# Two-armed robot for handling garments

## Who needs it and why
Textile sorters and research laboratories want to pick up, spread and fold loose garments. That takes two hands that work together, cameras that see the cloth, and several tables within reach.

## The product
Two six-axis arms, each with a gripper, stand on a powered turntable with a camera mast. The control cabinet exists and stands apart.

## Targets
- 20 robots a year.
- Reach of each arm: 1,434 mm from its first axis to the wrist centre.
- Payload: 3 kg in each hand, besides the gripper.
- Each arm swings that load through 90° at full stretch within 1 s.
- The turntable makes a half turn to either side, within 2 s, with both arms stretched and loaded.
- A hand returns to a taught point within ±0.2 mm.
- Grippers open at least 18 mm, hold 3 kg against twice its weight, and keep hold when power fails.
- The main camera's lens is 1.9 to 2.2 m above the floor. Mast and camera mount bear a 200 N push by hand.

## Limits
- Fixed base: at most 1.25 × 1.0 m of floor, anchored to concrete.
- Fixed height: at most 2.6 m.
- Mass: at most 1,200 kg.
- Indoors, with lint in the air, which must stay out of the drives.
- Two shifts a day. Motors, and parts due for regular renewal, can be changed while the arms stand on the turntable.

## Interfaces and standards
- Tool flange: ISO 9409-1-50-4-M6.
- Cabinet: 200 V three-phase servo power, 24 V and 5 V. Its five cables arrive on the left and end in heavy-duty hoods, three of size 16B and two of size 10B.
- Safety: ISO 10218-1. Every axis holds its place after a stop.

The designer's answer:

## What 3 kg at full stretch asks

Wrist and gripper add 500 mm to the reach, so the load sits 1.93 m from the first axis. I estimate the lower arm at 20 kg, elbow 23, forearm 12, wrist 4 and gripper 3, drives included. About the shoulder that gives 20 × 0.31 + 23 × 0.70 + 12 × 1.0 + 4 × 1.35 + 3 × 1.6 + 3 × 1.78 = 50 kg m, or 490 N m. The same sum gives 157 N m at the elbow and 27 N m at the wrist's bend.

Swinging the arm through 90° in 1 s takes 6.3 rad/s². With about 72 kg m² that is 450 N m at the swivel.

The links are 150 mm out to the shoulder, 614 mm of lower arm, then 640 mm of forearm set 200 mm above the elbow: 150 + 614 + √(640² + 200²) = 1,434 mm.

## Arms that must clear the mast

The mast belongs in the middle, where both arms' work is in view. The shoulder motor swings about 310 mm from the swivel axis, 450 mm above the arm's foot. With upright arms 265 mm from the middle, it would hit the mast. Moving them outward widens the deck and adds inertia. Leaning each arm 15° outward puts its axis 381 mm out at that height, and the motor passes the 90 mm mast by some 35 mm. The lean costs torque: gravity now adds up to 150 N m at the swivel.

The mast is a slotted aluminium profile, so cameras can be moved without drilling. A 200 N push at the shelf, 1.16 m above its foot, bends it about 0.5 mm (second moment about 2.7 × 10⁶ mm⁴).

## A turntable with a full half turn each way

A slewing ring with a pinion at its rim is the obvious waist. But 0.2 mm of play at a 200 mm radius becomes 2.3 mm at a hand 2.3 m out, and open teeth collect lint. I use a closed hollow cycloidal reducer, with the spur pair ahead of its 35.6:1 stage, where the same play shrinks to about 0.1 mm.

A fixed stop and a dog both have width, so they can't allow 360° in all. Here the dog under the deck pushes a slider along a 30 mm rod, and drives it into a buffer just past the half turn. With about 330 kg m² at 125°/s the blow is ½ × 330 × 2.18² = 780 J. The buffer takes 875 J in 50 mm, ending at 35 kN. At 305 mm that is 10.7 kN m, which goes from the deck straight into the pedestal. The reducer's bearings take the 35 kN sideways, and its gears the motor's momentum; its maker must confirm both as shock loads. A motor still driving at its peak would add 4,190 × 0.05 / 0.305 = 690 J. The 1,470 J in all are more than the buffer can take: power must be cut before it is reached, or the buffer lengthened.

## Motor and reducer for each axis

Planetary reducers with 3 arcminutes of play would let the hand wander 1.7 mm. The four large axes get cycloidal reducers and the three wrist axes strain-wave units. Their own bearings carry the links, helped by a ball bearing in the wrist's fork; the moment ratings are to be confirmed.

- Waist: 3 kW, 178:1, 1,396 N m continuous and 4,190 peak. Peak torque gives 12.7 rad/s², so a half turn takes 1.6 s.
- Swivel: 1.5 kW, 118:1, 463 and 1,225 N m, against 600 needed in the fast swing. That is above the continuous rating but well within the peak.
- Shoulder: 1.5 kW, 146:1, 571 N m against 490.
- Elbow: 1 kW, 126:1, 245 N m against 157; the reducer sets the limit.
- Roll: 400 W, 71 N m against 27 with the wrist bent.
- Bend: 200 W, 36 N m against 27.
- Turn: 200 W, 16 N m, against 3 N m for a load hanging 100 mm off the axis.

Top speeds need 3,700 to 5,500 rpm, while the motors give their rated power near 3,000. They suit short moves, not steady running at full speed.

At the shoulder's peak of 1,500 N m the lower arm, 84 × 108 mm outside with 9 mm walls, sees about 20 MPa.

Swivel, shoulder and elbow end on soft steel pins that bend in a crash. A 25 mm shank folds from 25³/6 × 235 = 0.6 kN m. Bent pins are drawn by a thread and renewed.

## A slim wrist with cables through it

Nested shafts from motors behind the elbow would fill the hollow that the cables need. Motors on the wrist itself would make it wide. Both 200 W motors therefore lie across the forearm, and a belt runs in each tine of its fork. One drives the bend reducer. The other drives a cross shaft, a mitre pair and a spur pair to the hollow flange unit. Sliding motor plates tension the belts.

## Gripping cloth

A 2 N m gear motor turns a pinion of 9 mm pitch radius between two racks, so each gets 111 N. I expect 64 N at the pads after friction. With a friction of 0.6 on cloth, two pads hold 2 × 64 × 0.6 = 77 N, or 2.6 times the weight of 3 kg. The jaws open 22 mm. A spring-applied brake is meant to keep the grip without power.

## Castings, plates and bar for twenty robots

Forty of most arm castings a year suit sand moulds. From base to forearm the links are A356 aluminium with 2° of draft and cored hollows; the wrist body is milled from 6061. Iron walls of equal weight would be about 3 mm thick, too thin to pour at this size. Waist housing and turntable are cast iron, since they sit low and hardly add to what the arms must move.

Pedestal and torso are welded from S235, mostly laser-cut plate of 12 and 25 mm. Welding pulls plates out of flat, so the seats for waist, turntable and arms lose 2 mm under the mill afterwards. Shafts and trunnions are turned from C45. Pinions and spur wheels are 42CrMo4, hobbed, hardened and ground. The elbow cowl, gripper noses and harness saddles are printed in PA12, which needs no tools. Motors, reducers, bearings, belts, seals and cameras are bought.

## Leads through the hollow axes

A half turn each way needs no slip rings. The harness twists inside pipes through the waist, swivel and roll reducers. It is tied below the waist and at both ends of each swivel and roll pipe; above the waist, grommets in the torso's rear wall grip it. From swivel head to elbow it runs in a 34.5 mm conduit, whose 28 mm bore is 31% filled by a 12 and a 10 mm cable.

## Building it and getting back in

The waist drive is built on the bench and lowered onto the pedestal's dowels. Turntable and torso follow. Each arm base with its swivel head is hoisted onto the torso, then come lower arm, elbow with forearm and wrist, harness, grippers and mast.

A rear cover reaches the waist motor, and forearm covers reach the belts. Batteries sit behind the connector plates. The roll motor is the slow one: the forearm and its drive must come off the elbow first.

## Check against the brief

The belts under Safety aren't confirmed yet, nor is the time after which they are renewed. That holds up the release, because someone could be hurt.

**Arms.** Reach is met at 1,434 mm. For the payload every drive has enough torque by calculation, but the moment ratings of the reducers' bearings are still to be confirmed. The 90° swing comes to about 0.7 s and the half turn to 1.6 s; both are to be tested, with motor heating over two shifts; the reducers' life at that duty must be worked out. Repeatability isn't shown: at 1.93 m, 0.2 mm is 0.36 arcminute, so the reducers' lost motion must be summed before the test.

**Grippers.** Opening is met at 22 mm against 18. Holding twice the weight is to be tested on real cloth. For loss of power, the brake's maker must state its torque, and the grip left once it closes is to be measured.

**Mast.** Lens height is met at 2,054 mm, within 1,900 to 2,200. The hand load is met: about 5 MPa in the mast with the push at its top, and 130 MPa in the shelf's braces, which yield at about 170 and 235 MPa.

**Size.** The base is 1,100 × 900 mm of 1,250 × 1,000 and the mast top 2,300 mm of 2,600: both met. The hold of its eight M20 anchors in the concrete is to be worked out. Mass is estimated at 1,060 kg of 1,200, to be weighed.

**Surroundings and service.** Lint is to be tested. The gripper's rack ways are open at the body's rim, and need covers or wipers first. Belt covers have gaskets. The tool cable leaves the forearm through a grommet, on the right arm together with the wrist camera's lead. An open one would leave over 120 mm² beside them for lint, so soft, slit lips close round each cable and still let it slide; their wear is to be tested too. Service is met, slowly for the roll motor.

**Interfaces.** Supply, the five hoods and the tool flange are met. The flange has the standard's screws, pilot and pin hole. The pin that clocks the gripper is glued into the tool adapter, or on the right arm into the force sensor: pressed into the flange, it would keep out a tool that brings its own. The cable pipe's collar is 0.9 mm thick and sunk into the pilot's floor. A collar of 2.8 mm standing on that floor would leave only 3.2 of the pilot's 6 mm, and a longer solid spigot wouldn't seat. The sunk collar leaves the pipe 2 mm of press fit. At about 55 MPa and a friction of 0.1 that holds 55 × π × 16 × 2 × 0.1 = 550 N, or 4.4 N m, against some 0.1 N m of drag from the lip seal. The volume suits the processes; nothing is costed.

**Safety.** ISO 10218-1 is to be assessed, and the waist reducer's shock loads at its stop are to be confirmed. The waist's buffer can't stop a motor that still drives: it needs the earlier power cut or a longer buffer. Every motor has a brake, and holding is to be tested. Roll, bend and turn have only software limits, and a broken belt would free a wrist axis from its brake. Belted wrists are commonly built that way, but the hazard stays open: unless the risk assessment clears it, the wrist needs brakes behind its belts. The belts' maker must still confirm them for the motors' peak pull, and say when they are to be renewed. The manual takes over that interval, and forbids anyone to reach under a hand that isn't propped. The conduit bends tightly, to about 50 mm radius, at the ends of the elbow's travel. That is some 4 diameters of the 12 mm cable, where moving cable commonly needs 7.5: the bow must be widened, and its life then tested.

design.py (build123d, millimetres) builds the pieces and their assembly, and ends with product, the parts list, where each made piece names the folder of its shop programs. Its other words: bodies: what moves as one, the first standing still; joins: how the copies of a body hold; joints: a tree, each at 0 in the pose drawn; stops: copies that meet at the end of a range; couples: gears, screws, belts and cables; followers: pushed along until they touch; cables: drawn only; order: each copy with the way it comes from, and how far; show: about six seconds of the product at work; stands: false if it is held, hung or bolted down; mounted: what a wall, door or bench holds; yearly: how many are made in a year; spec: the ratings, loads, sizes and flows of such a product; drives: what moves each axis; tools: tool points with their payload. Part 1 of 5:

FILE: design.py
"""Dual-arm robot: two six-axis arms of 1,434 mm reach and a camera mast on a powered turntable."""

import math
from bisect import bisect
from collections import defaultdict, namedtuple
from contextlib import contextmanager
from functools import cache
from itertools import accumulate

from build123d import *


# ---------------------------------------------------------------- Axes
# An arm's links have x forward, y to the robot's left and z up when all its axes are at zero.
ARM_X, ARM_Z, ARM_LEAN = 265, 720, 15  # middle of an arm's foot, and its outward lean
SHOULDER_X, SHOULDER_Z = 150, 450
LOWER_ARM = 614
ELBOW_RISE = 200
FOREARM = 640
WRIST, WRIST_RISE = 200, 30
TOOL = 300  # flange to finger tips
AXES = {  # direction, range, degrees a second
    "swivel": ((0, 0, 1), (-170, 170), 220),
    "shoulder": ((0, 1, 0), (-90, 155), 200),
    "elbow": ((0, -1, 0), (-85, 150), 220),
    "roll": ((1, 0, 0), (-150, 150), 410),
    "bend": ((0, -1, 0), (-135, 90), 410),
    "turn": ((1, 0, 0), (-200, 200), 610),
}
POSE = {"left": (-0.2, 9.4, -10.1, 30, -73.1, -9.8), "right": (6.5, 10, -9, -30, -76.6, 15.1)}
WAIST_RANGE, WAIST_SPEED = 180, 125

# ---------------------------------------------------------------- Shop standards
DRAFT = 2
PLAY, WIDE_PLAY = 0.04, 0.16  # of a locating fit, and of a wide spigot that lines up no gears
EDGE_BREAK = 0.4  # off the cut edges that a hand meets
FACED = 2  # off a welded plate, where it is milled flat after welding
PRESS = 0.04  # on the shaft's diameter in a press fit
SEAT = 0.01  # on a shaft under a bearing
TIGHT, SLIDING = 0.03, 0.02  # N7 off a bore that grips a bearing, H7 on one that lets it slide
Metric = namedtuple("Metric", "pitch core clear head socket")
METRIC = {  # ISO 261 threads and ISO 4762 heads
    3: Metric(0.5, 2.5, 3.4, 5.5, 2.5),
    4: Metric(0.7, 3.3, 4.5, 7, 3),
    5: Metric(0.8, 4.2, 5.5, 8.5, 4),
    6: Metric(1, 5, 6.6, 10, 5),
    8: Metric(1.25, 6.8, 9, 13, 6),
    10: Metric(1.5, 8.5, 11, 16, 8),
    12: Metric(1.75, 10.2, 13.5, 18, 10),
    16: Metric(2, 14, 18, 24, 14),
    20: Metric(2.5, 17.5, 22, 30, 17),
}
SCREW_LENGTHS = (6, 8, 10, 12, 16, 20, 25, 30, 35, 40, 45, 50, 55, 60, 70, 80, 90)
WASHERS = {10: (10.5, 25, 4), 12: (13, 30, 6), 16: (17, 30, 4)}  # DIN 7349 and EN 14399-6; they keep the heads' pressure on cast aluminium under 160 MPa
Key = namedtuple("Key", "wide proud hub")
KEYS = {6: Key(2, 0.8, 1), 8: Key(2, 0.8, 1), 11: Key(4, 1.5, 1.8), 14: Key(5, 2, 2.3), 19: Key(6, 2.5, 2.8), 22: Key(6, 2.5, 2.8)}  # DIN 6885, by shaft

# ---------------------------------------------------------------- Bought drives
Servo = namedtuple("Servo", "watts torque side spigot pcd screw shaft reach flange stator brake encoder end_screw kg")
SERVOS = {
    "Waist": Servo(3000, 9.8, 130, 110, 145, 8, 22, 55, 12, 165, 45, 35, 6, 13),
    "Main": Servo(1500, 4.9, 130, 110, 145, 8, 22, 55, 12, 112, 45, 30, 6, 8.2),
    "Elbow": Servo(1000, 3.2, 100, 95, 115, 6, 19, 30, 10, 88, 32, 24, 6, 4.8),
    "Roll": Servo(400, 1.27, 60, 50, 70, 5, 14, 30, 7, 76, 32, 22, 0, 1.6),
    "Wrist": Servo(200, 0.64, 60, 50, 70, 4, 11, 30, 7, 52, 26, 20, 0, 1.1),
}
SERVO_SPIGOT, PLUG_WIDE = 3, 12
RING_CORD, RING_ROOM, RING_LAND = 2, 1.5, 12  # O-rings: cord, its height between two faces, and its seat over the bore it seals
Cycloid = namedtuple("Cycloid", "size ratio rated od body pcd count screw flange depth out hub out_pcd out_count out_screw bore kg")
CYCLOIDS = {
    "Waist": Cycloid("320 hollow", 35.6, 3136, 440, 380, 412, 16, 12, 30, 40, 60, 320, 250, 12, 16, 130, 80),
    "Swivel": Cycloid("50 hollow", 32.5, 490, 230, 182, 208, 8, 10, 25, 25, 50, 150, 118, 9, 10, 66, 15),
    "Shoulder": Cycloid("60", 145.6, 600, 195, 155, 176, 12, 8, 20, 22, 45, 126, 90, 6, 12, 30, 9.5),
    "Elbow": Cycloid("25", 126, 245, 150, 118, 135, 12, 6, 16, 18, 38, 96, 66, 6, 10, 24, 4.7),
}
CASE_THREADS = {"Waist": 26, "Swivel": 23, "Shoulder": 18, "Elbow": 16}  # depth of the threads for a case's screws
PILOT = 5  # depth to which a link takes a cycloidal reducer's output
Diamond = namedtuple("Diamond", "d over shank head land")  # over: the p6 shank's interference
OUTPUT_PIN, WRIST_PIN, TOOL_PIN = Diamond(8, 0.02, 11, 9, 1.2), Diamond(6, 0.02, 7, 5, 1), Diamond(6, -0.02, 7, 5, 1)  # diamond pins: they clock a link on that output, the turn housing, and the tool, where the shank is glued
Hollow = namedtuple("Hollow", "teeth pipe bearing seal")  # centre gear, cable pipe, and their bearing and lip seal
HOLLOWS = {"Waist": Hollow(110, 80, (100, 125, 13), (80, 100, 10)), "Swivel": Hollow(80, 45, (60, 78, 10), (45, 62, 8))}
LIP_SEALS = {name: h.seal for name, h in HOLLOWS.items()} | {"Roll": (32, 42, 7), "Turn": (15, 24, 5), "Cross shaft": (10, 19, 7)}  # DIN 3760; all but the last run on cable pipes
WHEEL_AT, WHEEL_WIDE, GEAR_ROOM, MOTOR_AT = 14, 18, 36, 68  # behind a hollow reducer's case
CENTRE_JOURNAL, CENTRE_SHOULDER = 6, 4  # the centre gear's end in the reducer's own bearing, and the shoulder that it stands on there
Wave = namedtuple("Wave", "size ratio rated peak od flange pcd count screw body depth out hub out_pcd out_count out_screw shaft bore end end_d end_pcd end_screw kg")
WAVES = {
    "Roll": Wave("hollow unit 32", 50, 76, 216, 147, 11, 132, 8, 5, 115, 32.5, 25, 97, 72, 8, 6, 44, 36, 39.5, 54, 45, 4, 3.8),
    "Bend": Wave("sealed flat unit 25", 80, 44, 96, 107, 7, 96, 8, 4, 85, 3, 27, 70, 33, 12, 4, 11, 0, 24, 11, 0, 0, 1.2),
    "Turn": Wave("hollow unit 17", 50, 16, 34, 84, 7, 74, 6, 3, 64, 28.5, 20, 54, 44, 4, 4, 24, 19, 35.5, 32, 25.5, 3, 1),
}
Gear = namedtuple("Gear", "module teeth wide bore hub hub_long screw")
MAIN_PINION = Gear(2, 22, 22, 22, 38, 22, 6)
ROLL_PINION, ROLL_WHEEL = Gear(1, 40, 11, 14, 28, 10, 5), Gear(1, 64, 10, 33, WAVES["Roll"].bore - PLAY / 2, 4, 0)  # a wheel's hub centres it in the hollow input
TURN_PINION, TURN_WHEEL = Gear(1, 24, 8, 8, 18, 10, 4), Gear(1, 36, 8, 16, WAVES["Turn"].bore - PLAY / 2, 4, 0)
GRIP_PINION = Gear(1, 18, 7, 6, 14, 6, 3)
BACKLASH = 0.08  # of the module, off each gear's teeth
STUB_D, STUB_KEY = 8, 10  # ends of the wrist's shafts, and the length of their keys
MITRE_MODULE, MITRE_TEETH, MITRE_FACE, MITRE_BACK, MITRE_HUB, MITRE_SCREW_AT = 1.25, 20, 5, 24, 18, 19.5
BELT_PITCH, BELT_WIDE, BELT_LAND, BELT_BACK = 3, 9, 0.38, 0.8  # HTD 3M
PULLEY_FACE, PULLEY_RIM, PULLEY_HUB = 10.3, 1.2, 7.5
LARGE_PULLEY, SMALL_PULLEY = (30, 11, 21), (20, 8, 18)  # teeth, bore, hub
BEND_BELT, TURN_BELT = 133, 188  # teeth
TRUNNION_BEARING, CROSS_BEARING, SHAFT_BEARING = (60, 78, 10), (10, 22, 6), (10, 30, 9)  # 6812, 6900, 6200
WAVE_WASHER, END_FLOAT = (24.7, 29.6, 0.4, 1.5), 0.2  # bore, outside, sheet and working height; behind the cross shaft's outer bearing
Stop = namedtuple("Stop", "root deep shank proud sleeve boss")  # a stop pin: its root in the casting, and the shank that bends
MAIN_PIN, ELBOW_PIN = Stop(40, 50, 25, 65, 35, 62), Stop(25, 35, 18, 55, 26, 40)
STOP_PINS = {"Main": MAIN_PIN, "Elbow": ELBOW_PIN}
BUFFER_HIGH, STOP_RIB, RIB_FLARE = 30, 14, 40
CONDUIT, CONDUIT_BORE, CONDUIT_HOLE = 34.5, 28, 40  # corrugated PA12, nominal width 29
HARNESS, TOOL_CABLE = (12, 10), 6  # the power and signal cables in the conduit; the gripper's cable
CONDUIT_CLIP, CLIP_EYE, CLIP_FLOOR = (42, 20, 36), 26, 3
TRUNKS, TRUNK_APART, TRUNK_ANGLES = (20, 10), 20, (118, 55)  # an arm's power and signal cables; the angles place them in the waist's bundle
SADDLES, SADDLE_POST, SADDLE_HIGH, SADDLE_WALL = {"Waist": (22, 70), "Swivel": (14, 50), "Roll": (8.5, 36)}, 23, 32, 5  # radius of the bundle, and reach to the screw
GREASE_HOSE, VENT_X, VENT_Z = 8, 54, 705

# ---------------------------------------------------------------- Pedestal and torso
FLOOR_X, FLOOR_Y, PLATE, WALL = 550, 450, 25, 12
BOX_FOOT, BOX_HEAD, PEDESTAL = (452, 435), (420, 340), 420  # half sizes below and above, and the height
GUSSET_Y, GUSSET_HIGH, GUSSET_TOE = 360, 215, 545
ANCHOR_X, ANCHOR_Y, ANCHOR_D = 505, (140, 410), 22  # for M20 floor anchors
HATCH, HATCH_AT, HATCH_LAP = (160, 112), (-303, 152), 16
DOOR, DOOR_AT, DOOR_LAP = (480, 290), (0, 190), 22  # in the rear wall, for the waist motor and its grease plugs
FRONT_SCREWS = ((128, 336), (218, 204))  # tapped holes for accessories, blanked by screws
SHEET = 3
TABLE_D, WAIST_SEAT, WAIST_BOWL, WAIST_PCD = 516, 455, 430, 484
TABLE_SKIRT, DECK_Z, TABLE_BOSS, DECK_PCD = 487, 535, 300, 460
TABLE_HOLE, WAIST_PIPE_SEAT = 72, 24
WAIST_DOWEL, PEDESTAL_EYES = 15, (380, 305)  # angle of the housing's dowels; threads for M20 eye bolts
SLIDER_AT, SLIDER_ANGLE, SLIDER_Z, SLIDER_TRAVEL = 305, 18, 470, 54  # the waist's sliding stop, and its free run to each side
SLIDER, STOP_ROD, WAIST_BUFFER, ROD_WASHER = (60, 108, 50), 30, (70, 125), (17, 45, 6)
STOP_CHEEK, STOP_DOG, DOG_CROWN, DOG_PITCH = (90, 82), (76, 36), 5, 24
DECK_X, DECK_Y, BEAM = 435, 280, (140, 60, 4)
BEAM_SCREWS = [(315, -8), (400, -8)]  # tapped holes for accessories, blanked by screws on the front beam
PAD, PAD_HOLE = 380, 230
TRUNK_AT, TRUNK_HOLE = (100, 655), 56  # cable ways in the rear saddle wall
PLUG_PITCH, PANEL, PANEL_HIGH, PANEL_SPARE, PANEL_LAP = 55, 6, 118, 61, 14  # connector plates
Hood = namedtuple("Hood", "long flange holes cut_out")
HOOD_10B, HOOD_16B = Hood(72, 93, (32, 83), (35, 60)), Hood(93, 113, (32, 103), (35, 82))  # heavy-duty connectors, sizes 10B and 16B
HOOD_WIDE, HOOD_HIGH, HOOD_FLANGE, HOOD_ENTRY = 43, 55, 4, 24
HOODS = {"Connector": HOOD_10B, "Power connector": HOOD_16B, "Waist connector": HOOD_16B}
PLUGS = {2: ["Power connector", "Connector"], 5: ["Waist connector"] + 2 * ["Power connector", "Connector"]}
BOARDS = {2: ["Battery board"], 5: ["Battery board", "Fuse board"]}
PANEL_BOARD, BOARD, STANDOFF = (44, 60), 1.6, 10
BATTERY, BATTERY_LUGS = (30, 52, 17), 62

# ---------------------------------------------------------------- Mast
MAST, MAST_SLOT = 90, 22.5  # 90 x 90 profile with 10 mm slots
MAST_TOP = 2300
RIDGE, MAST_FOOT = 20, (110, 200, 20)
SHELF, SHELF_Z = (390, 150, 12), 1936
BRACE_OUT, BRACE_HIGH, BRACE_WIDE, BRACE_FOOT, STRAP = 55, 130, 76, 34, 4
BALL_D, BALL_X, BALL_Y, BALL_Z, BALL_ROD = 140, 142, -45, 1772, 110
CAMERA_X, CLAMP_Z, CLEAT = -115, (1425, 1835), (22, 90, 13)

# ---------------------------------------------------------------- Arm base and swivel head
FOOT, FOOT_HOLES, FOOT_HIGH, FOOT_PINS = 375, 335, 22, (130, 170)
BASE_D, BASE_HIGH, BASE_DECK = 350, 140, 112
BASE_BOX = (316, 248, 125)  # reach behind the axis, width, height
SWIVEL_STOP, BASE_EARTH = 152, (-45, -78)
DRAIN_AT, DRAIN_ANGLE, DRAIN_Z, DRAIN_OUTLET = 32, 220, 50, (-250, -70)  # the swivel's old grease leaves by a hose to the connector box's roof
FOOT_EYES, BOX_EYE, BASE_SADDLE, HEAD_SADDLE = (168, 128), -270, 280, 100  # threads for M12 eye bolts; angles of the harness saddles
HEAD_BELL = [(0, 146), (376, 146), (384, 162), (430, 174), (430, 196), (402, 204), (386, 220), (96, 271), (0, 277)]
HEAD_ROOM = [(256, 140), (356, 140), (364, 176), (364, 212), (236, 235), (236, 200), (256, 186)]
HEAD_NECK = [(200, 46, 190, -92, 92, 2.6), (250, 42, 200, -86, 90, 3), (300, 43, 214, -64, 72, 3.2), (345, 46, 230, -46, 54, 3.5), (390, 52, 238, -42, 40, 3.5), (440, 58, 242, -40, 28, 3.5)]
HEAD_NECK_ROOM = [(204, 130, 176, -60, 60, 3), (240, 106, 184, -70, 74, 3), (275, 64, 194, -62, 68, 3), (305, 56, 204, -48, 56, 3.2), (338, 62, 212, -35, 43, 3.5)]
SHOULDER_OUT, SHOULDER_MOTOR = -95, 55
SHOULDER_DRUM = [(0, -50), (216, -50), (224, -42), (228, 0), (224, 26), (184, 55), (0, 55)]
SHOULDER_STOP, SHOULDER_STOP_ANGLES, SHOULDER_STOP_Y, STOP_PAD_FLANK = 136, (198, 226), -84, 102
BELL_FLAT, BELL_FLAT_ANGLE = 194, -35  # leaves the lower arm room to bend its forward stop
BRACKET_X, BRACKET_Y, BRACKET_Z, BRACKET_WIDE, BRACKET = -20, -204, 220, 64, 5
BRACKET_KNEE, BRACKET_LEAN, BRACKET_EYE, BRACKET_CORNER = 26, 20, 56, 6  # above its knee it leans in, square to the conduit

# ---------------------------------------------------------------- Lower arm and elbow housing
# Rows: place along the link, its two sides across the parting, its two sides along the pull, fullness.
SHANK = [(10, -146, -99, -78, 78, 3.5), (100, -170, -98, -74, 74, 3.5), (190, -182, -97, -62, 62, 3.5), (330, -181, -97, -54, 54, 3.5), (460, -177, -92, -52, 52, 3.5), (530, -158, -85, -54, 54, 3.5), (605, -126, -83, -55, 55, 3.5)]
SHANK_ROOM = [(96, -156, -108, -62, 62, 3.5), (190, -173, -106, -53, 53, 3.5), (330, -172, -106, -45, 45, 3.5), (460, -168, -101, -43, 43, 3.5), (536, -145, -95, -44, 44, 3.5)]
LOW_HUB = [(0, -90), (176, -90), (204, -100), (204, -130), (160, -150), (0, -172)]
TOP_HUB = [(0, -75), (132, -75), (154, -84), (154, -112), (122, -128), (0, -145)]
HUB_WEB, LOW_RECESS, TOP_RECESS = 24, 122, 93
SHANK_WINDOWS, WINDOW = (165, 470), (110, 48)  # where the conduit enters and leaves
RAIL, RAIL_Z, RAIL_OUT, RAIL_BLOCK = (30, 30, 2), (165, 385), 70, (88, 100, 28)  # the dark rail on the left lower arm, and the blocks at its ends
RAIL_SEAT, RAIL_FEET, RAIL_FOOT, RAIL_GRIP, RAIL_SOCKET = -172, 70, (16, 12), 20, 20
RAIL_SLEEVE = (9, 14, 1.5)  # keeps the screws' load off the plastic: outside, its flange and the flange's thickness
CORE_HOLES, CORE_HOLE, RAIL_BOSS, SHANK_MIDDLE = (270, 380), 50, 12, -139
ELBOW_OUT, ELBOW_MOTOR = -80, 18
ELBOW_DRUM = [(0, -42), (166, -42), (174, -35), (177, 0), (172, 10), (152, 18), (0, 18)]
BARREL = [(0, -60), (140, -34), (190, -6), (204, 36), (204, 190), (0, 190)]
BARREL_ROOM = [(0, -50), (132, -26), (174, -1), (186, 38), (186, 152), (168, 164), (168, 196), (0, 196)]
BARREL_END, BARREL_D, BARREL_BORE, BARREL_PCD = 190, 204, 174, 189
ELBOW_NECK = [(-30, -56, 66, -37, 11, 3.5), (30, -66, 108, -39, 13, 3.5), (80, -52, 144, -40, 21, 3.5), (125, -20, 172, -64, 46, 3.5), (165, 0, 180, -68, 58, 3.5)]
ELBOW_NECK_ROOM = [(80, -32, 120, -27, 8, 3), (105, -26, 140, -32, 22, 3), (140, 0, 146, -42, 42, 3)]
CABLE_BOX, CABLE_BOX_AT, CABLE_BOX_Y, CABLE_BOX_ROOM = (160, 146), (92, 184), -174, (128, 114)
COWL = [(12, -84, 198, -84, 84, 2.5), (60, -82, 197, -82, 82, 2.5), (92, -68, 195, -77, 77, 2.5), (118, -14, 192, -67, 67, 2.5), (142, 48, 184, -53, 53, 2.5), (154, 76, 170, -38, 38, 2.5)]
COWL_ROOM = [(6, -81, 195, -81, 81, 2.5), (58, -79, 194, -79, 79, 2.5), (89, -66, 192, -74, 74, 2.5), (115, -13, 189, -64, 64, 2.5), (139, 49, 181, -51, 51, 2.5), (151, 77, 168, -36, 36, 2.5)]
COWL_LEAN, COWL_SCREWS, COWL_SEAT = 27, [(22, -62), (-62, 24), (-24, 62)], 4
JUNCTION, JUNCTION_HOLES = (56, 44, 32), [(-18, 0), (18, 0)]
ELBOW_STOP, ELBOW_STOP_ANGLES, ELBOW_STOP_Y, STOP_WEB_LEAN = 100, (44, 77), -72, 25  # the second pin has room to bend before the lower arm meets the cable box
ROLL_LIP, ROLL_ROOM, ROLL_MOTOR, ROLL_ACCESS = 12, 54, 69, 11  # the last three from the reducer's seat

# ---------------------------------------------------------------- Forearm and wrist
ROOT_X, ROOT_D, ROOT_PCD, ROOT_PILOT = 239, 176, 159, 140
ROOT_BELL = [(0, 239), (176, 239), (176, 262), (112, 296), (98, 350), (0, 350)]
ROOT_ROOM = [(0, 233), (134, 233), (134, 268), (96, 290), (80, 345), (80, 380), (0, 380)]
FORK_BLEND = [(300, -48, 48, -48, 48, 2), (330, -52, 52, -55, 55, 2.4), (360, -52, 52, -63, 63, 3), (392, -50, 50, -66, 66, 3.5)]
FORK_X, FORK_R, FORK_SIDE, FORK_FLOOR, FORK_GAP, FORK_THROAT = 378, 57, 72, 50, 38, 538
FORK_SWELL, SWELL_BLEND = 8, 40  # the tines' ends widen round the bend reducer
BELT_ROOM, COVER_BOSS, COVER_SCREW_Z, COVER_SCREW_X = 47, 12, 47, (440, 520, 586)
MOTOR_ROOM, MOTOR_WINDOW, FORK_HOLE, FORK_HOLE_Z = (352, 530, 41, 47), (66, 76), 20, 34
FORK_LEADS, FORK_LIP = [(-1, TOOL_CABLE), (5, 4)], 2  # place and diameter of the tool cable and the wrist camera's lead; the lips round them
MOTOR_PLATE, MOTOR_PLATE_HOLES = (88, 62, 5), (78, 44)  # its screws lie beside the belt
GASKET, GASKET_SQUEEZED, COVER_HIGH, COVER_WALL = 1, 0.8, 15, 4
PULLEY_Y = 61
KNUCKLE_R, KNUCKLE_SIDE, KNUCKLE_BORE, KNUCKLE_FLOOR, TRUNNION_PCD = 38, 36, 42, -22, 51
WRIST_END, CHEEK_X, CHEEK_TOP, NECK_TOP, NECK_BOTTOM, CHANNEL = 112, 80, 50, 20, -21, 24
TURN_SEAT, TURN_FLOOR, TURN_RIM, TURN_D = 168, 120, 186, 108
FLANGE_D, FLANGE_BOSS, FLANGE_PCD, FLANGE_PILOT, FLANGE_STEP = 100, 63, 50, 31.5, 6  # ISO 9409-1-50-4-M6
PIPE_COLLAR, COLLAR_SEAT = (20, 0.9), (20.4, 1)  # the turn pipe's collar is sunk, so that the pilot is free to its full depth
TURN_CLOCK = 22.5  # the reducer's output screws lie between the tool's screws and its pin
WRIST_CAMERA, WRIST_CAMERA_AT = (38, 180, 30), (148, 8, 92)

# ---------------------------------------------------------------- Gripper, measured from the tool flange
TOOL_D, SENSOR_D, ADAPTER, SPACER_END, SPACER_BORE, SPACER_FLOOR, SPACER_PCD, TOOL_BORE = 72, 88, 36, 115, 53, 8, 42, 16
BODY_END, BODY_PCD, GRIP_MOTOR_AT, NOSE_END, NOSE_TIP, SENSOR_LEAD_AT = 196, 63, 181, 238, 30, 52
GRIP_MOTOR, GRIP_TAIL, GRIP_TORQUE, PILLAR = (32, 78), (24, 24), 2, 45  # gear and motor; brake and encoder; N m; the board's pillars
RACK_HIGH, RACK_BACK, RACK_TAIL, RACK_HEAD, STROKE = 8, 24, 25.5, 20.5, 8
RACK_LUG, KEEPER = (13, 8, 18), 3  # the lug that a finger is screwed to; the plate over the racks
COLLET_AT, COLLET_PLAY, COLLET_SLIT, COLLET_SCREW = 40, 0.3, 4.6, (4, 10)  # the tool cable's grip in the spacer's floor
FINGER, FINGER_PAD = 6, (15, 22, 5)
CLOTH, CLOTH_Y = 8, -950

# ---------------------------------------------------------------- Modelling helpers
X, Y, Z = Vector(1, 0, 0), Vector(0, 1, 0), Vector(0, 0, 1)
UP = (Align.CENTER, Align.CENTER, Align.MIN)
FLIP = Rot(180, 0, 0)
Cut = namedtuple("Cut", "kind plane points d depth pitch blind lead", defaults=(0, False, 0))
Pocket = namedtuple("Pocket", "plane sketch depth")


def facing(way, x=0, y=0, z=0, along=None):
    """The plane through a point that looks that way."""
    return Plane((x, y, z), x_dir=along or (Y if abs(way.X) > 0.9 else X), z_dir=way)


def polar(r, angle):
    return r * math.cos(math.radians(angle)), r * math.sin(math.radians(angle))


def ring(pcd, count, start=0):
    return [polar(pcd / 2, start + 360 * k / count) for k in range(count)]


def corners(wide, high, x=0, y=0):
    return [(x + i * wide / 2, y + j * high / 2) for i in (-1, 1) for j in (-1, 1)]


def drilled(plane, points, d, depth):
    return Cut("drill", plane, points, d, depth)


def cleared(plane, points, m, depth):
    return drilled(plane, points, METRIC[m].clear, depth)


def tapped(plane, points, m, depth, blind=True, pitch=None):
    return Cut("tap", plane, points, m, depth, pitch or METRIC[m].pitch, blind)


def reamed(plane, points, d, depth, blind=True):
    return Cut("ream", plane, points, d, depth, 0, blind)


def bored(plane, d, depth, lead=0, points=((0, 0),)):
    """A bore, seat or counterbore with a flat floor; a seat has a lead-in chamfer."""
    return Cut("bore", plane, points, d, depth, 0, False, lead)


def tap_drill(c):
    return METRIC[c.d].core if c.pitch == METRIC[c.d].pitch else c.d - c.pitch


def machine(*cuts):
    """Takes holes, seats and pockets out of the part that is being built."""
    for c in cuts:
        if isinstance(c, Pocket):
            extrude(c.plane * c.sketch(), amount=c.depth, dir=-c.plane.z_dir, mode=Mode.SUBTRACT)
            continue
        r = c.d / 2
        side = [(r + c.lead, 0), (r, -c.lead)] if c.lead else [(r, 0)]
        side.append((r, -c.depth))
        if c.kind == "tap" and c.blind:  # the tap drill runs on three pitches
            side += [(tap_drill(c) / 2, -c.depth), (tap_drill(c) / 2, -c.depth - 3 * c.pitch)]
        tool = Solid.revolve(Face(Wire.make_polygon([(u, 0, v) for u, v in [(0, 0), *side, (0, side[-1][1])]])), 360, Axis.Z)
        add([c.plane.location * Pos(*p) * tool for p in c.points], mode=Mode.SUBTRACT)


def threads(*cuts):
    return [{"male": False, "d": c.d, "pitch": c.pitch, "from": tuple(c.plane.from_local_coords((*p, 0))), "to": tuple(c.plane.from_local_coords((*p, -c.depth)))} for c in cuts for p in c.points]


def stud(m, start, end, pitch=None):
    return [{"male": True, "d": m, "pitch": pitch or METRIC[m].pitch, "from": (0, 0, start), "to": (0, 0, end)}]


def anticlockwise(points):
    return points if sum(a[0] * b[1] - a[1] * b[0] for a, b in zip(points, points[1:] + points[:1])) > 0 else points[::-1]


def outline(points):
    """A face through corners (u, v) or (u, v, radius)."""
    with BuildSketch() as sketch:
        Polygon(*[p[:2] for p in anticlockwise(list(points))], align=None)
        for u, v, radius in (p for p in points if len(p) == 3 and p[2]):
            fillet(sketch.vertices().sort_by_distance((u, v, 0))[0], radius)
    return sketch.sketch


def mirrored(half):
    """The corners of an outline that is alike on both sides of u = 0."""
    return half + [(-p[0], *p[1:]) for p in half[::-1] if p[0]]


def broken(profile, edge=0.5):
    """A turned profile of (diameter, height) corners with its square outside edges chamfered."""
    points, out = [Vector(d / 2, z) for d, z in anticlockwise(profile)], []
    for a, b, c in zip(points[-1:] + points, points, points[1:] + points[:1]):
        u, v = (b - a).normalized(), (c - b).normalized()
        size = min(edge, 0.4 * (b - a).length, 0.4 * (c - b).length)
        out += [b - u * size, b + v * size] if b.X and u.cross(v).Z > 0.99 else [b]
    return [(2 * p.X, p.Y) for p in out]


def spin(profile, plane=Plane.XY, blend=0, mode=Mode.ADD):
    """Revolves (diameter, height) corners about the plane's normal; blend rounds those between the two ends."""
    ends = min(z for _, z in profile), max(z for _, z in profile)
    face = outline([(d / 2, z, blend if d and z not in ends else 0) for d, z in profile])
    revolve(plane.location * (Plane.XZ * face), Axis(plane.origin, plane.z_dir), mode=mode)


def tube(d, bore, low, high):
    return [(bore, low), (d, low), (d, high), (bore, high)]


def section(x, y0, y1, z0, z1, n):
    """A casting's outline across X; n is 2 for an ellipse and 6 for nearly a square. Both halves lean in from the parting, z = 0."""
    y, half, edges = (y0 + y1) / 2, (y1 - y0) / 2, []
    for high in (z1, z0):
        lean = math.tan(math.radians(DRAFT)) * abs(high)
        turns = [k * math.pi / 200 for k in range(201)]
        rise = [abs(math.sin(t)) ** (2 / n) if 0 < k < 200 else 0 for k, t in enumerate(turns)]
        fine = [Vector(x, y + (half - lean * r) * math.copysign(abs(math.cos(t)) ** (2 / n), math.cos(t)), high * r) for t, r in zip(turns, rise)]
        run = [0, *accumulate((b - a).length for a, b in zip(fine, fine[1:]))]
        spots = [(bisect(run, s := run[-1] * k / 12) - 1, s) for k in range(1, 12)]
        points = [fine[0], *(fine[i] + (fine[i + 1] - fine[i]) * ((s - run[i]) / (run[i + 1] - run[i])) for i, s in spots), fine[-1]]
        ways = [Vector(0, -lean, way * high).normalized() * min(run[-1] / 12, abs(high)) for way in (1, -1)]
        edges.append(Edge.make_spline(points, ways, parameters=list(range(13)), scale=False))
    return Wire(edges)


def flowing(rows, plane, count=14):
    """A smooth solid along the plane's x through rows, lofted at even steps on curves that never overshoot them."""
    rates = [[(v - u) / (b[0] - a[0]) for u, v in zip(a, b)] for a, b in zip(rows, rows[1:])]
    slopes = [rates[0], *([2 * p * q / (p + q) if p * q > 0 else 0 for p, q in zip(a, b)] for a, b in zip(rates, rates[1:])), rates[-1]]
    wires = []
    for i in range(count):
        x = rows[0][0] + (rows[-1][0] - rows[0][0]) * i / (count - 1)
        k = min(bisect([r[0] for r in rows], x), len(rows) - 1) - 1
        h = rows[k + 1][0] - rows[k][0]
        t = (x - rows[k][0]) / h
        row = [(1 + 2 * t) * (1 - t) ** 2 * a + t * (1 - t) ** 2 * h * p + t * t * (3 - 2 * t) * b + t * t * (t - 1) * h * q for a, b, p, q in zip(rows[k], rows[k + 1], slopes[k], slopes[k + 1])]
        wires.append(plane * section(*row))
    return Solid.make_loft(wires)


def flank(module, teeth):
    """One flank of a 20 degree involute tooth from root to tip, as (radius, degrees from the tooth's middle)."""
    pitch = module * teeth / 2
    base, root, tip = pitch * math.cos(math.radians(20)), pitch - 1.25 * module, pitch + module
    involute = lambda r: math.tan(a := math.acos(min(base / r, 1))) - a
    half = (math.pi / 2 - BACKLASH) * module / (2 * pitch) + involute(pitch)
    start = max(base, root)
    radii = [root] * (root < base) + [start + (tip - start) * k / 2 for k in range(3)]
    return [(r, math.degrees(half - involute(r))) for r in radii]


def toothed(module, teeth):
    """A spur gear's face, with a tooth on +x."""
    side, edges = flank(module, teeth), []
    for k in range(teeth):
        at = 360 * k / teeth
        rise, fall = [polar(r, at - a) for r, a in side], [polar(r, at + a) for r, a in side]
        edges += [Edge.make_three_point_arc(*p[-3:]) for p in (rise, fall)] + [Edge.make_line(*p[:2]) for p in (rise, fall) if len(p) > 3]
        edges += [Edge.make_line(rise[-1], fall[-1]), Edge.make_line(fall[0], polar(side[0][0], at + 360 / teeth - side[0][1]))]
    return Face(Wire(edges))


def bent(path, thick):
    """The edge view of a strip that follows a centre line, bent to an inside radius of one thickness."""
    points, sides = [Vector(*p) for p in path], ([], [])
    ways = [(b - a).normalized() for a, b in zip(points, points[1:])]
    for p, u, v in zip(points, ways[:1] + ways, ways + ways[-1:]):
        mitre, turn = Z.cross(u + v) * (thick / 2 / (1 + u.dot(v))), u.cross(v).Z
        for side, sign in zip(sides, (1, -1)):
            q = p + mitre * sign
            side.append((q.X, q.Y, 0 if abs(turn) < 1e-6 else thick if turn * sign > 0 else 2 * thick))
    return outline(sides[0] + sides[1][::-1])


def turned(profile, *cuts):
    with BuildPart() as piece:
        spin(profile)
        machine(*cuts)
    return piece.part


def plate(points, thick, *cuts):
    with BuildPart() as piece:
        extrude(outline(points), amount=thick)
        machine(*cuts)
    return piece.part


def oblong(wide, high, radius=0):
    return mirrored([(wide / 2, -high / 2, radius), (wide / 2, high / 2, radius)])


def spigot(d):
    """The size that locates in an H7 seat; over 180 the tolerances are twice as wide."""
    return d - PLAY * (2 if d > 180 else 1)


def case_ring(unit):
    return ring(unit.pcd, unit.count, 180 / unit.count)


def output_ring(unit):
    return ring(unit.out_pcd, unit.out_count, 180 / unit.out_count)


def motor_seat(plane, name):
    """H7 spigot bore, with room for an O-ring under the spigot, and four threads of a square servo flange."""
    s = SERVOS[name]
    return {"motor seat": bored(plane, s.spigot, SERVO_SPIGOT + RING_ROOM, 0.5), "motor screws": tapped(plane, ring(s.pcd, 4, 45), s.screw, 2 * s.screw)}


def case_seat(plane, name):
    """H7 seat and threads for a cycloidal reducer's case."""
    c = CYCLOIDS[name]
    return {"case seat": bored(plane, c.body, c.depth + 1, 1), "case screws": tapped(plane, case_ring(c), c.screw, CASE_THREADS[name])}


def output_seat(plane, name, web):
    """Pilot, O-ring seat, dowel and screw holes for a cycloidal reducer's output; the plane is the link's face towards the reducer."""
    c, floor = CYCLOIDS[name], plane.offset(-PILOT)
    return {"pilot": bored(plane, c.hub, PILOT, 1), "ring seat": bored(floor, c.bore + RING_LAND, RING_ROOM), "dowel": reamed(floor, [(c.out_pcd / 2, 0)], OUTPUT_PIN.d, OUTPUT_PIN.shank), "output holes": cleared(floor, output_ring(c), c.out_screw, web)}


def gear_room(plane, name):
    """What a hollow reducer needs behind its seat: room for the centre gear, its bearing, the lip seal and the cable pipe."""
    c, h = CYCLOIDS[name], HOLLOWS[name]
    floor = plane.offset(-c.depth - GEAR_ROOM)
    return {
        "room floor": bored(floor.offset(4), h.bearing[1] + 16, 4),
        "bearing seat": bored(floor, h.bearing[1] - TIGHT, h.bearing[2], 0.5),
        "seal seat": bored(floor.offset(-h.bearing[2]), h.seal[1], h.seal[2] + 1, 0.5),
        "ring relief": bored(floor.offset(-h.bearing[2]), h.bearing[1] - 8, 1),
        "pipe hole": bored(floor.offset(-h.bearing[2] - h.seal[2] - 1), h.pipe + 4, MOTOR_AT - GEAR_ROOM - h.bearing[2] - h.seal[2] - 0.5),
    }


def centre_distance(pinion, teeth):
    return pinion.module * (pinion.teeth + teeth) / 2


def prefixed(word, cuts):
    return {f"{word} {name}": c for name, c in cuts.items()}


def stop_seat(plane, points):
    return bored(plane, MAIN_PIN.root - TIGHT, MAIN_PIN.deep, 0.5, points)


def grease_port(plane, points, deep, sunk=0):
    """M10 x 1 ports for DIN 908 plugs."""
    return tapped(plane.offset(-sunk), points, 10, deep, False, 1)


def sunk_ports(plane, points, wall):
    """Grease ports whose plugs lie flush in a curved face."""
    return {"plug seats": bored(plane, 16, 4, points=points), "grease": grease_port(plane, points, wall - 3, 4)}


def dowel_slot():
    """The second of two dowels only clocks its piece, so that their pitch may be off."""
    with BuildSketch() as slot:
        SlotOverall(15, 12 + PLAY)
    return slot.sketch


def open_seats(plane, points, d, depth):
    """Counterbores in a sloping flank, opened outward so that they leave no feather edge."""
    with BuildSketch() as seats:
        for p in points:
            with Locations(Pos(*p) * Rot(0, 0, math.degrees(math.atan2(p[1], p[0]))) * Pos(d / 2, 0)):
                SlotCenterToCenter(d, d)
    return Pocket(plane, lambda: seats.sketch, depth)


def keyway(bore, low, high):
    """Cuts a hub's keyway, on +x."""
    key = KEYS[bore]
    with Locations((0, 0, low)):
        Box(bore / 2 + key.hub, key.wide, high - low, align=(Align.MIN, Align.CENTER, Align.MIN), mode=Mode.SUBTRACT)


def key_outline(long, wide):
    with BuildSketch() as key:
        SlotOverall(long, wide, rotation=90)
    return key.sketch


def fitted_key(shaft, low, high):
    """Adds the key that a bought unit's shaft comes with, on +x."""
    key = KEYS[shaft]
    extrude(facing(X, z=(low + high) / 2) * key_outline(high - low, key.wide - PLAY / 2), amount=shaft / 2 + key.proud)


def saddle_screw(plane, name, angle=0):
    """The thread for a harness saddle, so many degrees round a hollow axis."""
    return tapped(Plane(plane.origin, (*polar(1, angle), 0), plane.z_dir), [(SADDLES[name][1], 0)], 5, 10)


# ---------------------------------------------------------------- Pedestal
TOP_Z = PEDESTAL + FACED  # the top plate's raw face
WALL_HIGH = TOP_Z - 2 * PLATE
SIDE_LEAN, FRONT_LEAN = (math.atan((a - b) / WALL_HIGH) for a, b in zip(BOX_FOOT, BOX_HEAD))
HATCH_SCREWS = [(s * (HATCH[0] - HATCH_LAP) / 2, 0) for s in (-1, 1)] + [(0, s * (HATCH[1] - HATCH_LAP) / 2) for s in (-1, 1)]
DOOR_SCREWS = [(i * (DOOR[0] - DOOR_LAP) / 2, j * (DOOR[1] - DOOR_LAP) / 2) for i in (-1, 0, 1) for j in (-1, 1)]
PANEL_AT, WALL_EARTH = (0, 200), (-150, 100)


def wall_place(turn, foot, lean):
    """A pedestal wall's frame: x along it, y up its slope, z = 0 on its inner face."""
    return Rot(0, 0, turn) * Pos(0, -foot, PLATE) * Rot(90 - math.degrees(lean), 0, 0) * Pos(0, 0, -WALL)


def wall_outline(foot, head, lean):
    slant, low = WALL_HIGH / math.cos(lean), WALL * math.tan(lean)
    return mirrored([(foot + (head - foot) * low / slant, low), (head, slant)])


def panel_wide(plugs):
    return (plugs + len(BOARDS[plugs])) * PLUG_PITCH + PANEL_SPARE


def panel_screws(plugs, x=0, y=0):
    return corners(panel_wide(plugs) - PANEL_LAP, PANEL_HIGH - PANEL_LAP, x, y)


def panel_window(plugs):
    return outline(oblong(panel_wide(plugs) - 2 * PANEL_LAP, PANEL_HIGH - 2 * PANEL_LAP, 11))


ANCHORS = drilled(facing(Z, z=PLATE), [p for y in ANCHOR_Y for p in corners(2 * ANCHOR_X, 2 * y)], ANCHOR_D, PLATE)
FRONT_WALL = {
    "hatch screws": tapped(facing(Z, *HATCH_AT, WALL), HATCH_SCREWS, 6, WALL, False),
    "spare": tapped(facing(Z, z=WALL), mirrored(list(FRONT_SCREWS)), 10, WALL, False),
}
PLUG_WALL = {"panel screws": tapped(facing(Z, *PANEL_AT, WALL), panel_screws(5), 5, WALL, False), "earth": tapped(facing(-Z, *WALL_EARTH), [(0, 0)], 6, WALL, False)}
REAR_WALL = {"door screws": tapped(facing(Z, *DOOR_AT, WALL), DOOR_SCREWS, 6, WALL, False)}
MILLED = facing(Z, z=PLATE - FACED)
PEDESTAL_TOP = {
    "seat": bored(facing(Z, z=PLATE), TABLE_D + 2, FACED),
    "screws": tapped(MILLED, ring(WAIST_PCD, 6, 3.5) + ring(WAIST_PCD, 6, -3.5), 12, PLATE - FACED, False),
    "dowels": reamed(MILLED, ring(WAIST_PCD, 2, WAIST_DOWEL), 12, 18),
    "eye bolts": tapped(facing(Z, z=PLATE), corners(2 * PEDESTAL_EYES[0], 2 * PEDESTAL_EYES[1]), 20, PLATE, False),  # they lift the whole robot, and come out once it stands
}


def make_floor_plate():
    return plate(oblong(2 * FLOOR_X, 2 * FLOOR_Y, 15), PLATE, ANCHORS)


def long_wall():
    return plate(wall_outline(BOX_FOOT[0], BOX_HEAD[0], FRONT_LEAN), WALL)


def make_rear_wall():
    with BuildPart() as wall:
        add(long_wall())
        extrude(Pos(*DOOR_AT) * outline(oblong(DOOR[0] - 2 * DOOR_LAP, DOOR[1] - 2 * DOOR_LAP, 30)), amount=WALL, mode=Mode.SUBTRACT)
        machine(*REAR_WALL.values())
    return wall.part


def make_service_cover():
    return plate(oblong(*DOOR, 12), SHEET, cleared(facing(Z, z=SHEET), DOOR_SCREWS, 6, SHEET))


def make_front_wall():
    with BuildPart() as wall:
        add(long_wall())
        with BuildSketch(), Locations(HATCH_AT):
            SlotOverall(HATCH[0] - 2 * HATCH_LAP, HATCH[1] - 2 * HATCH_LAP)
        extrude(amount=WALL, mode=Mode.SUBTRACT)
        machine(*FRONT_WALL.values())
    return wall.part


def make_side_wall():
    inset = WALL / math.cos(FRONT_LEAN)
    return plate(wall_outline(BOX_FOOT[1] - inset, BOX_HEAD[1] - inset, SIDE_LEAN), WALL)


def make_plug_wall():
    with BuildPart() as wall:
        add(make_side_wall())
        extrude(Pos(*PANEL_AT) * panel_window(5), amount=WALL, mode=Mode.SUBTRACT)
        machine(*PLUG_WALL.values())
    return wall.part


def make_pedestal_top():
    return plate(oblong(2 * BOX_HEAD[0], 2 * BOX_HEAD[1], 4), PLATE, bored(facing(Z, z=PLATE), WAIST_BOWL + 4, PLATE), *PEDESTAL_TOP.values())


def make_gusset():
    toe, slope = GUSSET_TOE - BOX_FOOT[0], math.tan(SIDE_LEAN)
    return plate([(12, 0), (toe, 0), (toe, 14), (10 - GUSSET_HIGH * slope, GUSSET_HIGH), (-GUSSET_HIGH * slope, GUSSET_HIGH), (-12 * slope, 12)], WALL)


def make_hatch():
    with BuildPart() as hatch:
        with BuildSketch():
            SlotOverall(*HATCH)
        extrude(amount=SHEET)
        machine(cleared(facing(Z, z=SHEET), HATCH_SCREWS, 6, SHEET))
    return hatch.part


def panel_layout(plugs):
    """Along a connector plate: its plugs, its boards and the battery."""
    edge = panel_wide(plugs) / 2
    return [38 - edge + PLUG_PITCH * k for k in range(plugs)], {name: edge - 82 - PLUG_PITCH * k for k, name in enumerate(BOARDS[plugs])}, edge - 37


PANEL_BOARD_HOLES = corners(PANEL_BOARD[0] - 9, PANEL_BOARD[1] - 9)
BATTERY_HOLES = [(0, s * BATTERY_LUGS / 2) for s in (-1, 1)]


def panel_cuts(plugs):
    plug_x, boards, battery_x = panel_layout(plugs)
    return {
        "plug screws": tapped(facing(Z, z=PANEL), [p for x, name in zip(plug_x, PLUGS[plugs]) for p in corners(*HOODS[name].holes, x)], 4, PANEL, False),
        **{name: tapped(facing(Z, x, 0, PANEL), PANEL_BOARD_HOLES, 3, PANEL, False) for name, x in boards.items()},
        "battery": tapped(facing(Z, battery_x, 0, PANEL), BATTERY_HOLES, 3, PANEL, False),
    }


def connector_plate(plugs):
    with BuildPart() as panel:
        with BuildSketch():
            RectangleRounded(panel_wide(plugs), PANEL_HIGH, 6)
            for x, name in zip(panel_layout(plugs)[0], PLUGS[plugs]):
                with Locations((x, 0)):
                    RectangleRounded(*HOODS[name].cut_out, 3, mode=Mode.SUBTRACT)
        extrude(amount=PANEL)
        machine(cleared(facing(Z, z=PANEL), panel_screws(plugs), 5, PANEL), *panel_cuts(plugs).values())
    return panel.part


def make_pedestal_connector_plate():
    return connector_plate(5)


def make_arm_connector_plate():
    return connector_plate(2)


# ---------------------------------------------------------------- Waist
WAIST = CYCLOIDS["Waist"]
WAIST_FLOOR = WAIST_SEAT - WAIST.depth - MOTOR_AT
WAIST_OUT = WAIST_SEAT + WAIST.out
WAIST_CASE = facing(Z, z=WAIST_SEAT)
WAIST_MOTOR = facing(-Z, -centre_distance(MAIN_PINION, HOLLOWS["Waist"].teeth), 0, WAIST_FLOOR)
PINION_ROOM = 52
WAIST_HOUSING = {
    **case_seat(WAIST_CASE, "Waist"),
    **gear_room(WAIST_CASE, "Waist"),
    "counterbores": bored(WAIST_CASE, 22, 13, points=PEDESTAL_TOP["screws"].points),
    "holes": cleared(WAIST_CASE.offset(-13), PEDESTAL_TOP["screws"].points, 12, WAIST_SEAT - PEDESTAL - 13),
    "dowel": reamed(WAIST_CASE, PEDESTAL_TOP["dowels"].points[:1], 12, WAIST_SEAT - PEDESTAL, False),
    "dowel slot": Pocket(facing(Z, *PEDESTAL_TOP["dowels"].points[1], WAIST_SEAT, (*polar(1, WAIST_DOWEL), 0)), dowel_slot, WAIST_SEAT - PEDESTAL + 1),
    "eye bolts": tapped(WAIST_CASE, corners(*polar(WAIST_PCD, 30)), 12, 22),
    **motor_seat(WAIST_MOTOR, "Waist"),
    "pinion room": bored(WAIST_MOTOR, PINION_ROOM, MOTOR_AT - GEAR_ROOM + 4),
    "grease": grease_port(facing(-Z, z=WAIST_FLOOR), [(0, -140), (0, 140)], MOTOR_AT - GEAR_ROOM + 2),  # inlet and drain
    "saddle screw": saddle_screw(facing(-Z, z=WAIST_FLOOR), "Waist"),
}
TURNTABLE = {
    **output_seat(facing(-Z, z=WAIST_OUT - PILOT), "Waist", DECK_Z + 8 - WAIST_OUT),
    "pipe seat": bored(facing(-Z, z=WAIST_OUT + RING_ROOM), HOLLOWS["Waist"].pipe - 2, WAIST_PIPE_SEAT - RING_ROOM, 0.5),
    "spot faces": bored(facing(Z, z=DECK_Z + 8), 28, 2, points=output_ring(WAIST)),
    "deck screws": tapped(facing(Z, z=DECK_Z), [polar(DECK_PCD / 2, side + a) for side in (0, 180) for a in (-21, -7, 7, 21)], 16, DECK_Z - WAIST_OUT + PILOT, False),
    "deck dowel": reamed(facing(Z, z=DECK_Z), [(DECK_PCD / 2, 0)], 12, 18),
    "vent": grease_port(facing(Z, z=DECK_Z + 8), [(VENT_X, 0)], DECK_Z + 8 - WAIST_OUT),  # grease from the housing's floor rises through the reducer to here
}


def waist_housing_skin():  # under the flange
    with BuildPart() as skin:
        spin([(0, WAIST_FLOOR), (WAIST_BOWL - 70, WAIST_FLOOR), (WAIST_BOWL - 4, PEDESTAL - 25), (WAIST_BOWL, PEDESTAL + 2), (WAIST_BOWL + 18, PEDESTAL + 2), (WAIST_BOWL + 22, PEDESTAL), (TABLE_D - 3, PEDESTAL), (TABLE_D, WAIST_SEAT), (0, WAIST_SEAT)])
        with BuildSketch(WAIST_MOTOR):
            RectangleRounded(SERVOS["Waist"].side + 2, SERVOS["Waist"].side + 2, 14)
        extrude(amount=-60, taper=-DRAFT)
    return skin.part


def waist_housing_room():
    floor = WAIST_SEAT - WAIST.depth - GEAR_ROOM + 2
    with BuildPart() as room:
        spin([(0, floor), (WAIST.body - 44, floor), (WAIST.body - 10, floor + 22), (WAIST.body - 6, WAIST_SEAT + 6), (0, WAIST_SEAT + 6)], blend=12)
    return room.part


def make_waist_housing():
    with BuildPart() as housing:
        add(waist_housing_skin())
        add(waist_housing_room(), mode=Mode.SUBTRACT)
        machine(*WAIST_HOUSING.values())
    return housing.part


def turntable_skin():
    under = WAIST_OUT - PILOT
    with BuildPart() as skin:
        spin([(TABLE_HOLE, under), (TABLE_D - 36, under), (TABLE_D - 24, TABLE_SKIRT), (TABLE_D - 4, TABLE_SKIRT), (TABLE_D, DECK_Z), (TABLE_BOSS, DECK_Z), (TABLE_BOSS, DECK_Z + 8), (TABLE_HOLE, DECK_Z + 8)])
    return skin.part


def make_turntable():
    with BuildPart() as table:
        add(turntable_skin())
        machine(*TURNTABLE.values())
    return table.part


# The waist's stop: z runs along its rod, and y up. The deck's dog takes the slider along from either side, and 2 degrees past the half turn
# drives it into a buffer. That is long enough to stop both arms, stretched sideways and at full speed, with less than the shock that the reducer bears.
STOP_FOOT, BUFFER_AT = TOP_Z - SLIDER_Z, SLIDER_TRAVEL + SLIDER[2] / 2
CHEEK_AT = BUFFER_AT + WAIST_BUFFER[1]
ROD_END = CHEEK_AT + PLATE
ROD_PROFILE = broken(tube(STOP_ROD, 0, -ROD_END, ROD_END), 1)
ROD_THREADS = [tapped(facing(s * Z, z=s * ROD_END), [(0, 0)], 16, 28) for s in (1, -1)]
SLIDER_BORE = bored(facing(Z, z=SLIDER[2] / 2), STOP_ROD + 0.2, SLIDER[2] + 1, 1)  # the rod keeps the size of its ground bar
CHEEK_EYE = drilled(facing(Z, z=PLATE), [(0, 0)], STOP_ROD + 0.5, PLATE)
DOG_SCREWS = [(k * DOG_PITCH, 0) for k in (-1, 0, 1)]
DOG_HOLES = cleared(facing(Z, z=PLATE), DOG_SCREWS, 12, PLATE)
DOG_CUTS = {"counterbores": bored(facing(Z, z=PLATE), 20, 12.5, points=DOG_SCREWS)}


def make_stop_rod():
    return turned(ROD_PROFILE, *ROD_THREADS)


def make_stop_slider():
    """It runs greased on the rod; its sole, just over the pedestal, keeps it upright."""
    with BuildPart() as slider:
        with Locations((0, STOP_FOOT + 1, 0)):
            Box(*SLIDER, align=(Align.CENTER, Align.MIN, Align.CENTER))
        machine(SLIDER_BORE)
    return slider.part


def make_stop_cheek():
    wide, high = STOP_CHEEK
    return plate(mirrored([(wide / 2, STOP_FOOT), (wide / 2, STOP_FOOT + high, 25)]), PLATE, CHEEK_EYE)

def make_stop_dog():
    """Its flanks are crowned, so that it meets the slider square all through the buffer's stroke."""
    long, wide = STOP_DOG
    with BuildPart() as dog:
        with BuildSketch():
            with BuildLine():
                flanks = [ThreePointArc((-long / 2, s * (wide / 2 - DOG_CROWN)), (0, s * wide / 2), (long / 2, s * (wide / 2 - DOG_CROWN))) for s in (-1, 1)]
                for end in (0, 1):
                    Line(flanks[0] @ end, flanks[1] @ end)
            make_face()
        extrude(amount=PLATE)
        machine(DOG_HOLES, *DOG_CUTS.values())
    return dog.part


def pipe_profile(name, grip, proud):
    """A cable pipe: pressed into the link at z < 0, it runs through the reducer and its lip seal."""
    c, d = CYCLOIDS[name], HOLLOWS[name].pipe
    end = c.out + c.depth + MOTOR_AT + proud
    return broken([(d - 7, -grip), (d - 2 + 2 * PRESS, -grip), (d - 2 + 2 * PRESS, -RING_ROOM), (d, -RING_ROOM), (d, end - 3), (d - 2, end), (d - 7, end)])


WAIST_PIPE, SWIVEL_PIPE = pipe_profile("Waist", WAIST_PIPE_SEAT, 4), pipe_profile("Swivel", 22, 4)


def make_waist_pipe():
    return turned(WAIST_PIPE)


def make_swivel_pipe():
    return turned(SWIVEL_PIPE)


def harness_saddle(name):
    """A half shell on a post. The bundle is tied into it, clear of the pipe's edge, so that its twist reaches no plug."""
    (r, reach), under = SADDLES[name], SADDLE_POST - SADDLE_WALL
    with BuildPart() as saddle:
        with Locations((SADDLE_WALL / 2, 0, under)):
            Cylinder(r + SADDLE_WALL / 2, SADDLE_HIGH - under, align=UP)
        split(bisect_by=Plane.YZ)
        extrude(Pos(0, 0, under) * outline([(r / 2, -0.8 * r), (reach, -6), (reach, 6), (r / 2, 0.8 * r)]), amount=SADDLE_WALL)
        with Locations((reach, 0, 0)):
            Cylinder(7, SADDLE_POST, align=UP)
            Hole(METRIC[5].clear / 2)
        Hole(r)
    return saddle.part


def make_waist_saddle():
    return harness_saddle("Waist")


def make_swivel_saddle():
    return harness_saddle("Swivel")


def make_roll_saddle():
    return harness_saddle("Roll")


# ---------------------------------------------------------------- Torso
def arm_foot(sign):
    return Pos(sign * ARM_X, 0, ARM_Z) * Rot(0, sign * ARM_LEAN, 0) * Rot(0, 0, -90)


PAD_UNDER = Pos(0, 0, FACED - PLATE)
PAD_INNER, PAD_OUTER = ((arm_foot(1) * PAD_UNDER * Pos(0, s * PAD / 2)).position for s in (-1, 1))
DECK_UNDER = DECK_Z - FACED
DECK_TOP, SADDLE_Y, SADDLE_X = DECK_UNDER + PLATE, DECK_Y - BEAM[0], DECK_X - WALL
MAST_Z = PAD_INNER.Z + RIDGE + MAST_FOOT[2]
FOOT_PIN_POINTS = [(s * FOOT_PINS[0], -FOOT_PINS[1]) for s in (-1, 1)]
ARM_PAD = {"screws": tapped(MILLED, corners(FOOT_HOLES, FOOT_HOLES), 16, PLATE - FACED, False), "dowels": reamed(MILLED, FOOT_PIN_POINTS, 12, 18)}
DECK_SEAT = facing(-Z, z=FACED)
DECK = {
    "seat": bored(facing(-Z), TABLE_D + 2, FACED),
    "pilot": bored(DECK_SEAT, TABLE_BOSS + WIDE_PLAY, PLATE - FACED, 1),
    "holes": drilled(DECK_SEAT, TURNTABLE["deck screws"].points, 18.5, PLATE - FACED),
    "dowel": reamed(DECK_SEAT, TURNTABLE["deck dowel"].points, 12, PLATE - FACED, False),
    "dog screws": tapped(facing(-Z, *polar(-SLIDER_AT, SLIDER_ANGLE), 0, (*polar(1, SLIDER_ANGLE), 0)), DOG_SCREWS, 12, 16),
}
BEAM_SPARE = tapped(facing(-Y, y=-BEAM[0] / 2), BEAM_SCREWS, 6, BEAM[2], False)
VENT_OUTLET = tapped(facing(-Z), [(VENT_X, DECK_TOP - VENT_Z)], 16, WALL, False)
RIDGE_PLATE = {"screws": tapped(facing(Z, z=RIDGE), corners(MAST_FOOT[0] - 40, MAST_FOOT[1] - 40), 12, RIDGE, False)}  # eye bolts in these lift the torso, before the mast goes on


def make_deck():
    return plate(oblong(2 * DECK_X, 2 * DECK_Y), PLATE, *DECK.values())


def make_deck_beam():
    wide, high, wall = BEAM
    with BuildPart() as beam:
        with BuildSketch(Plane.YZ):
            RectangleRounded(wide, high, 2 * wall)
            RectangleRounded(wide - 2 * wall, high - 2 * wall, wall, mode=Mode.SUBTRACT)
        extrude(amount=SADDLE_X, both=True)
        machine(BEAM_SPARE)
    return beam.part


def make_deck_end():
    return plate(mirrored([(DECK_Y, 0), (DECK_Y, BEAM[1], 8), (PAD / 2, PAD_OUTER.Z - DECK_TOP)]), WALL)


def make_front_saddle():
    eave = PAD_OUTER.Z + (PAD_OUTER.X - SADDLE_X) * math.tan(math.radians(ARM_LEAN))
    return plate(mirrored([(SADDLE_X, 0), (SADDLE_X, eave - DECK_TOP), (PAD_INNER.X, PAD_INNER.Z - DECK_TOP)]), WALL)


def make_rear_saddle():
    with BuildPart() as wall:
        add(make_front_saddle())
        machine(drilled(facing(Z, z=WALL), [(s * TRUNK_AT[0], TRUNK_AT[1] - DECK_TOP) for s in (-1, 0, 1)], TRUNK_HOLE, WALL), VENT_OUTLET)
    return wall.part


def make_arm_pad():
    return plate(oblong(PAD, PAD, 20), PLATE - FACED, bored(MILLED, PAD_HOLE, PLATE), *ARM_PAD.values())


def make_ridge_plate():
    return plate(oblong(MAST_FOOT[0] + 34, 2 * SADDLE_Y + 20, 6), RIDGE, *RIDGE_PLATE.values())


# ---------------------------------------------------------------- Mast
SLOT = [(5, 0), (5, 5), (10, 5), (10, 9), (6, 13)]  # half width and depth of a 10 mm T-slot
MAST_OUTLINE = [
    (u * math.cos(a) - v * math.sin(a), u * math.sin(a) + v * math.cos(a))
    for a in (k * math.pi / 2 for k in range(4))
    for u, v in [(2 - MAST / 2, -MAST / 2), *[(at - w, deep - MAST / 2) for at in (-MAST_SLOT, MAST_SLOT) for w, deep in mirrored(SLOT)], (MAST / 2 - 2, -MAST / 2)]
]
MAST_VOID = mirrored([(9, -41), (9, -32), (13, -28), (13, -13), (28, -13), (32, -9), (41, -9), (41, 9), (32, 9), (28, 13), (13, 13), (13, 28), (9, 32), (9, 41)])
MAST_PORTS = tapped(facing(-Z), corners(2 * MAST_SLOT, 2 * MAST_SLOT), 12, 30, False)
SLOT_PAIR = [(0, -MAST_SLOT), (0, MAST_SLOT)]
MAST_FOOT_CUTS = {"counterbores": bored(facing(-Z), 20, 13, points=MAST_PORTS.points)}
BRACE_PATH = [(STRAP / 2, -BRACE_HIGH - BRACE_FOOT), (STRAP / 2, 12 - BRACE_HIGH), (BRACE_OUT, -STRAP / 2), (BRACE_OUT + BRACE_FOOT, -STRAP / 2)]
BRACE_SCREW_X, BRACE_SCREW_Z = BRACE_OUT + BRACE_FOOT - 10, 14 - BRACE_HIGH - BRACE_FOOT
BRACE_HOLES = [cleared(facing(-Z, BRACE_SCREW_X, 0, -STRAP), SLOT_PAIR, 6, STRAP), cleared(facing(X, STRAP, 0, BRACE_SCREW_Z, Z), SLOT_PAIR, 8, STRAP)]
SMALL_CAMERA_Y = -MAST / 2 - 17
SHELF_CUTS = {
    "braces": tapped(facing(-Z), corners(MAST + 2 * BRACE_SCREW_X, 2 * MAST_SLOT), 6, SHELF[2], False),
    "rod": tapped(facing(-Z), [(BALL_X, -BALL_Y)], 12, SHELF[2], False),
    "cameras": cleared(facing(-Z), [(CAMERA_X, 50), (0, -SMALL_CAMERA_Y)], 6, SHELF[2]),
}
MAST_LEAD, MAST_LEAD_X, LEAD_SQUEEZE = 6, 34, 0.4
SHELF_LEAD = drilled(facing(Z, z=SHELF[2]), [(-MAST_LEAD_X, SMALL_CAMERA_Y + 2)], 12, SHELF[2])


def make_mast():
    with BuildPart() as mast:
        with BuildSketch():
            add(outline(MAST_OUTLINE))
            add(outline(MAST_VOID), mode=Mode.SUBTRACT)
            with Locations(MAST_PORTS.points):
                Circle(METRIC[12].core / 2, mode=Mode.SUBTRACT)
        extrude(amount=round(MAST_TOP - MAST_Z))
        machine(MAST_PORTS)
    return mast.part


def make_mast_foot():
    wide, deep, thick = MAST_FOOT
    return plate(oblong(wide, deep, 8), thick, drilled(facing(-Z), MAST_PORTS.points + RIDGE_PLATE["screws"].points, 14, thick), *MAST_FOOT_CUTS.values())


def make_brace():
    with BuildPart() as brace:
        extrude(Plane.XZ * bent(BRACE_PATH, STRAP), amount=BRACE_WIDE / 2, both=True)
        machine(*BRACE_HOLES)
    return brace.part


def make_shelf():
    with BuildPart() as shelf:
        with BuildSketch():
            RectangleRounded(*SHELF[:2], 8)
            Rectangle(MAST + 0.6, MAST + 0.6, mode=Mode.SUBTRACT)
        extrude(amount=SHELF[2])
        machine(*SHELF_CUTS.values(), SHELF_LEAD)
    return shelf.part
